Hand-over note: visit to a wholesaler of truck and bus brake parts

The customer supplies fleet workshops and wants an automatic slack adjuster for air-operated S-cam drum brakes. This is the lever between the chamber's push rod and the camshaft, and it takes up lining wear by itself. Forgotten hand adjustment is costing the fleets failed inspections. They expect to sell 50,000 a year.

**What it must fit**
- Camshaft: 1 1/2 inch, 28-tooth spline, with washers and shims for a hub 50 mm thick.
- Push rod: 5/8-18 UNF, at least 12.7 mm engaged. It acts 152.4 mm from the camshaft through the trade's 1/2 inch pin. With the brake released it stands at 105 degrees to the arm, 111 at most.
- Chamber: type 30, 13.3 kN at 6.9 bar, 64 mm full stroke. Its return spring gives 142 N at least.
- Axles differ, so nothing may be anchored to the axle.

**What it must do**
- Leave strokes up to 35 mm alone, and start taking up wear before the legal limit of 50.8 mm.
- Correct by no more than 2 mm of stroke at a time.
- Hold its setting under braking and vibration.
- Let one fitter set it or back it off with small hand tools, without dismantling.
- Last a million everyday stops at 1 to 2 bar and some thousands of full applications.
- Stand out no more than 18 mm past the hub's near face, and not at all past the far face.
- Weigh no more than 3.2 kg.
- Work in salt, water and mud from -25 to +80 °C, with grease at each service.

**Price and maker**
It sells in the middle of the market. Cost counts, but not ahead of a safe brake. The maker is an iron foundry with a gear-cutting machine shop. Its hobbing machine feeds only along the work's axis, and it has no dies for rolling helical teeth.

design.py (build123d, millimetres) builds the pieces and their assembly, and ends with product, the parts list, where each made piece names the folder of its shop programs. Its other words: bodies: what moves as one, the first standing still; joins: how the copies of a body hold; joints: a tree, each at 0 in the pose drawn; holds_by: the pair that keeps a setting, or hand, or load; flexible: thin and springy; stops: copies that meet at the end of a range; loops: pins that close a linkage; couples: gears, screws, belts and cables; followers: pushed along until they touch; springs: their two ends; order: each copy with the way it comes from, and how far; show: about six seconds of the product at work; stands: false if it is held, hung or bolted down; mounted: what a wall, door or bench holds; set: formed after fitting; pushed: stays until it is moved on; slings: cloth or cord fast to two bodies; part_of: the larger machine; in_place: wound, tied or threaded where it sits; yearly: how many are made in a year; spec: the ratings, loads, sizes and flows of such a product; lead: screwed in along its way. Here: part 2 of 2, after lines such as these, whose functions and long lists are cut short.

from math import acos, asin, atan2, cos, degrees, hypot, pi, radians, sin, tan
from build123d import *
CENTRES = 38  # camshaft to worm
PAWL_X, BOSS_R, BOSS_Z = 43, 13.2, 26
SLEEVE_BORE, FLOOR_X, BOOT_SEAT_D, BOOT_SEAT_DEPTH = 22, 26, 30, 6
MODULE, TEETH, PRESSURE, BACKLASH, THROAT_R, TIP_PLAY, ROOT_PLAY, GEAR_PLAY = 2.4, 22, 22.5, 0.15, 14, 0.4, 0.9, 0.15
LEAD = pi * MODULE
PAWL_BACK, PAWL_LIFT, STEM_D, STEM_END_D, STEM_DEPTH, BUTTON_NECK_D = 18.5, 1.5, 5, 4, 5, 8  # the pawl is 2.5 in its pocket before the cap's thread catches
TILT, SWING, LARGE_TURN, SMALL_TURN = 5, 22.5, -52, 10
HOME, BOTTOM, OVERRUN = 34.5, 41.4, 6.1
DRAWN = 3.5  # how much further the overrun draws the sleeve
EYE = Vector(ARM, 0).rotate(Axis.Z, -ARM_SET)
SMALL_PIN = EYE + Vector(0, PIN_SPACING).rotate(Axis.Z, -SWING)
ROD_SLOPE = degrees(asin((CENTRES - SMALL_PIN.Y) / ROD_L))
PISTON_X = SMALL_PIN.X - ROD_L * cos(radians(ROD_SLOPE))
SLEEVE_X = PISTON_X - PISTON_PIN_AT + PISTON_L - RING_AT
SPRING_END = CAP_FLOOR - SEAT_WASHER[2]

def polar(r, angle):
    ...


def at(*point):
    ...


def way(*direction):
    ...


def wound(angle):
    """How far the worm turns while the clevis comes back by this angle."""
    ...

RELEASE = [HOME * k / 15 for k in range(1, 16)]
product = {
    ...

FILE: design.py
    # The clevis is held and moved by the chamber's push rod, which is no part of the product
    "joints": [
        {"name": "clevis", "type": "hinge", "on": "housing", "moves": "clevis", "at": at(*EYE), "axis": way(0, 0, 1), "range": [-OVERRUN, BOTTOM], "holds_by": "load"},
        {"name": "rod", "type": "hinge", "on": "clevis", "moves": "rod", "at": at(*SMALL_PIN), "axis": way(0, 0, 1)},
        {"name": "piston", "type": "slide", "on": "housing", "moves": "piston", "at": at(PISTON_X, CENTRES), "axis": way(1, 0, 0)},
        {"name": "worm", "type": "hinge", "on": "housing", "moves": "worm", "at": at(0, CENTRES), "axis": way(1, 0, 0)},
        {"name": "gear", "type": "hinge", "on": "housing", "moves": "gear", "at": at(0, 0), "axis": way(0, 0, 1)},
        {"name": "sleeve", "type": "slide", "on": "worm", "moves": "sleeve", "at": at(SLEEVE_X, CENTRES), "axis": way(1, 0, 0), "range": [FLOOR_X - SLEEVE_X, DRAWN]},
        {"name": "pawl", "type": "slide", "on": "housing", "moves": "pawl", "at": at(PAWL_X, CENTRES, PAWL_BACK), "axis": way(0, 0, 1), "range": [-0.1, PAWL_LIFT]},
    ],
    "loops": [{"between": ["rod", "piston"], "at": at(PISTON_X, CENTRES), "axis": way(0, 0, 1)}],
    "couples": [{"follows": "gear", "drive": "worm", "ratio": 1 / TEETH, "between": ["Worm gear-1", "Worm shaft-1"]}],

    "followers": [
        {"joint": "sleeve", "between": ["Actuator sleeve-1", "Piston-1"], "pushed": True},
        {"joint": "sleeve", "between": ["Piston ring-1", "Piston-1"], "pushed": True},
        {"joint": "pawl", "between": ["Pawl-1", "Actuator sleeve-1"], "toward": -1},
    ],
    "stops": [
        {"joint": "clevis", "at": -OVERRUN, "between": ["Clevis-1", "Housing-1"]},
        {"joint": "sleeve", "at": FLOOR_X - SLEEVE_X, "between": ["Actuator sleeve-1", "Housing-1"]},
        {"joint": "pawl", "at": PAWL_LIFT, "between": ["Pawl-1", "Pawl cap-1"]},
    ],
    "springs": [
        {"copy": "Pawl spring-1", "from": ["pawl", at(PAWL_X, CENTRES, PAWL_BACK)], "to": ["housing", at(PAWL_X, CENTRES, SPRING_END)]},
    ],
    "slings": [["Boot-1", "housing", "rod"]],
    "spec": {
        "grams": 2640,
        "mates": [["Clevis-1", "5/8-18"]],
        "loads": [{"on": "Clevis-1", "newtons": 13300, "way": way(*polar(1, 90 - SWING))}, {"joint": "gear", "newton_metres": 2030}],
        "work": [{"drive": "clevis", "by": "fluid", "out": "piston", "travel": 21}],
    },
    "order": [
        {"put": ["Housing-1"]},
        {"put": ["Bushing-1"], "from": way(0, 0, -1), "travel": 20},
        {"put": ["Thrust washer-1"], "from": way(-1, 0, 0), "travel": 70},
        {"group": "gear", "steps": [{"put": ["Worm gear-1"]}, {"put": ["Gear seal-1"], "from": way(0, 0, 1), "travel": 6},
                                    {"put": ["Gear seal-2"], "from": way(0, 0, -1), "travel": 6}]},
        {"put": ["@gear"], "from": way(0, 0, -1), "travel": 50},
        {"put": ["Gear cover-1"], "from": way(0, 0, -1), "travel": 25},
        {"put": ["Cover ring-1"], "from": way(0, 0, -1), "travel": 10},
        {"put": ["Worm shaft-1"], "from": way(-1, 0, 0), "travel": 100, "lead": LEAD, "at": at(0, CENTRES)},
        {"put": ["Worm ring-1"], "from": way(-1, 0, 0), "travel": 22},
        {"put": ["Worm seal-1"], "from": way(-1, 0, 0), "travel": 20},
        {"group": "actuator", "steps": [
            {"put": ["Actuator rod-1"]},
            {"put": ["Piston-1"], "from": way(-1, 0, 0), "travel": 15},
            {"put": ["Piston pin-1"], "from": way(0, 0, 1), "travel": 18},
            {"put": ["Actuator sleeve-1"], "from": way(-1, 0, 0), "travel": 25},
            {"put": ["Piston ring-1"], "in_place": "wound"}]},
        {"put": ["@actuator"], "from": way(1, 0, 0), "travel": 140},
        {"group": "boot", "steps": [{"put": ["Boot-1"]}, {"put": ["Boot retainer-1"], "from": way(-1, 0, 0), "travel": 12}]},
        {"put": ["@boot"], "path": [way(BOOT_SEAT_DEPTH + 8, 0, 0), way(*polar(90, -ROD_SLOPE))]},
        {"group": "pawl", "steps": [
            {"put": ["Pawl-1"]},
            *[{"put": [name], "from": way(0, 0, 1), "travel": 30}
              for name in ("Pull stem-1", "Pawl spring-1", "Seat washer-1", "Stem seal-1", "Pawl cap-1", "Button-1")]]},
        {"put": ["Cap gasket-1"], "from": way(0, 0, 1), "travel": 10},
        {"put": ["@pawl"], "from": way(0, 0, 1), "travel": 25},
        {"put": ["Grease nipple-1"], "from": way(-1, 0, 0), "travel": 12},
        {"put": ["Clevis-1"], "from": way(1, 0, 0), "travel": 50},
        {"put": ["Large pin-1", "Small pin-1"], "from": way(0, 0, -1), "travel": 45},
        {"put": ["Large washer-1", "Small washer-1"], "from": way(0, 0, 1), "travel": 15},
        {"put": ["Large cotter-1"], "from": way(*polar(1, 90 + LARGE_TURN)), "travel": 40},
        {"put": ["Small cotter-1"], "from": way(*polar(1, 90 + SMALL_TURN)), "travel": 25},
    ],
    "show": [
        *[{"move": {"clevis": a, "worm": wound(a)}, "seconds": 0.11, "steady": True} for a in RELEASE],
        *[{"move": {"clevis": HOME - a}, "seconds": 0.11, "steady": True} for a in RELEASE],
        *[{"move": {"clevis": a, "worm": wound(HOME) + wound(a)}, "seconds": 0.11, "steady": True} for a in RELEASE],
        {"move": {"worm": 2 * wound(HOME) + 720}, "seconds": 1.4},
    ],
}
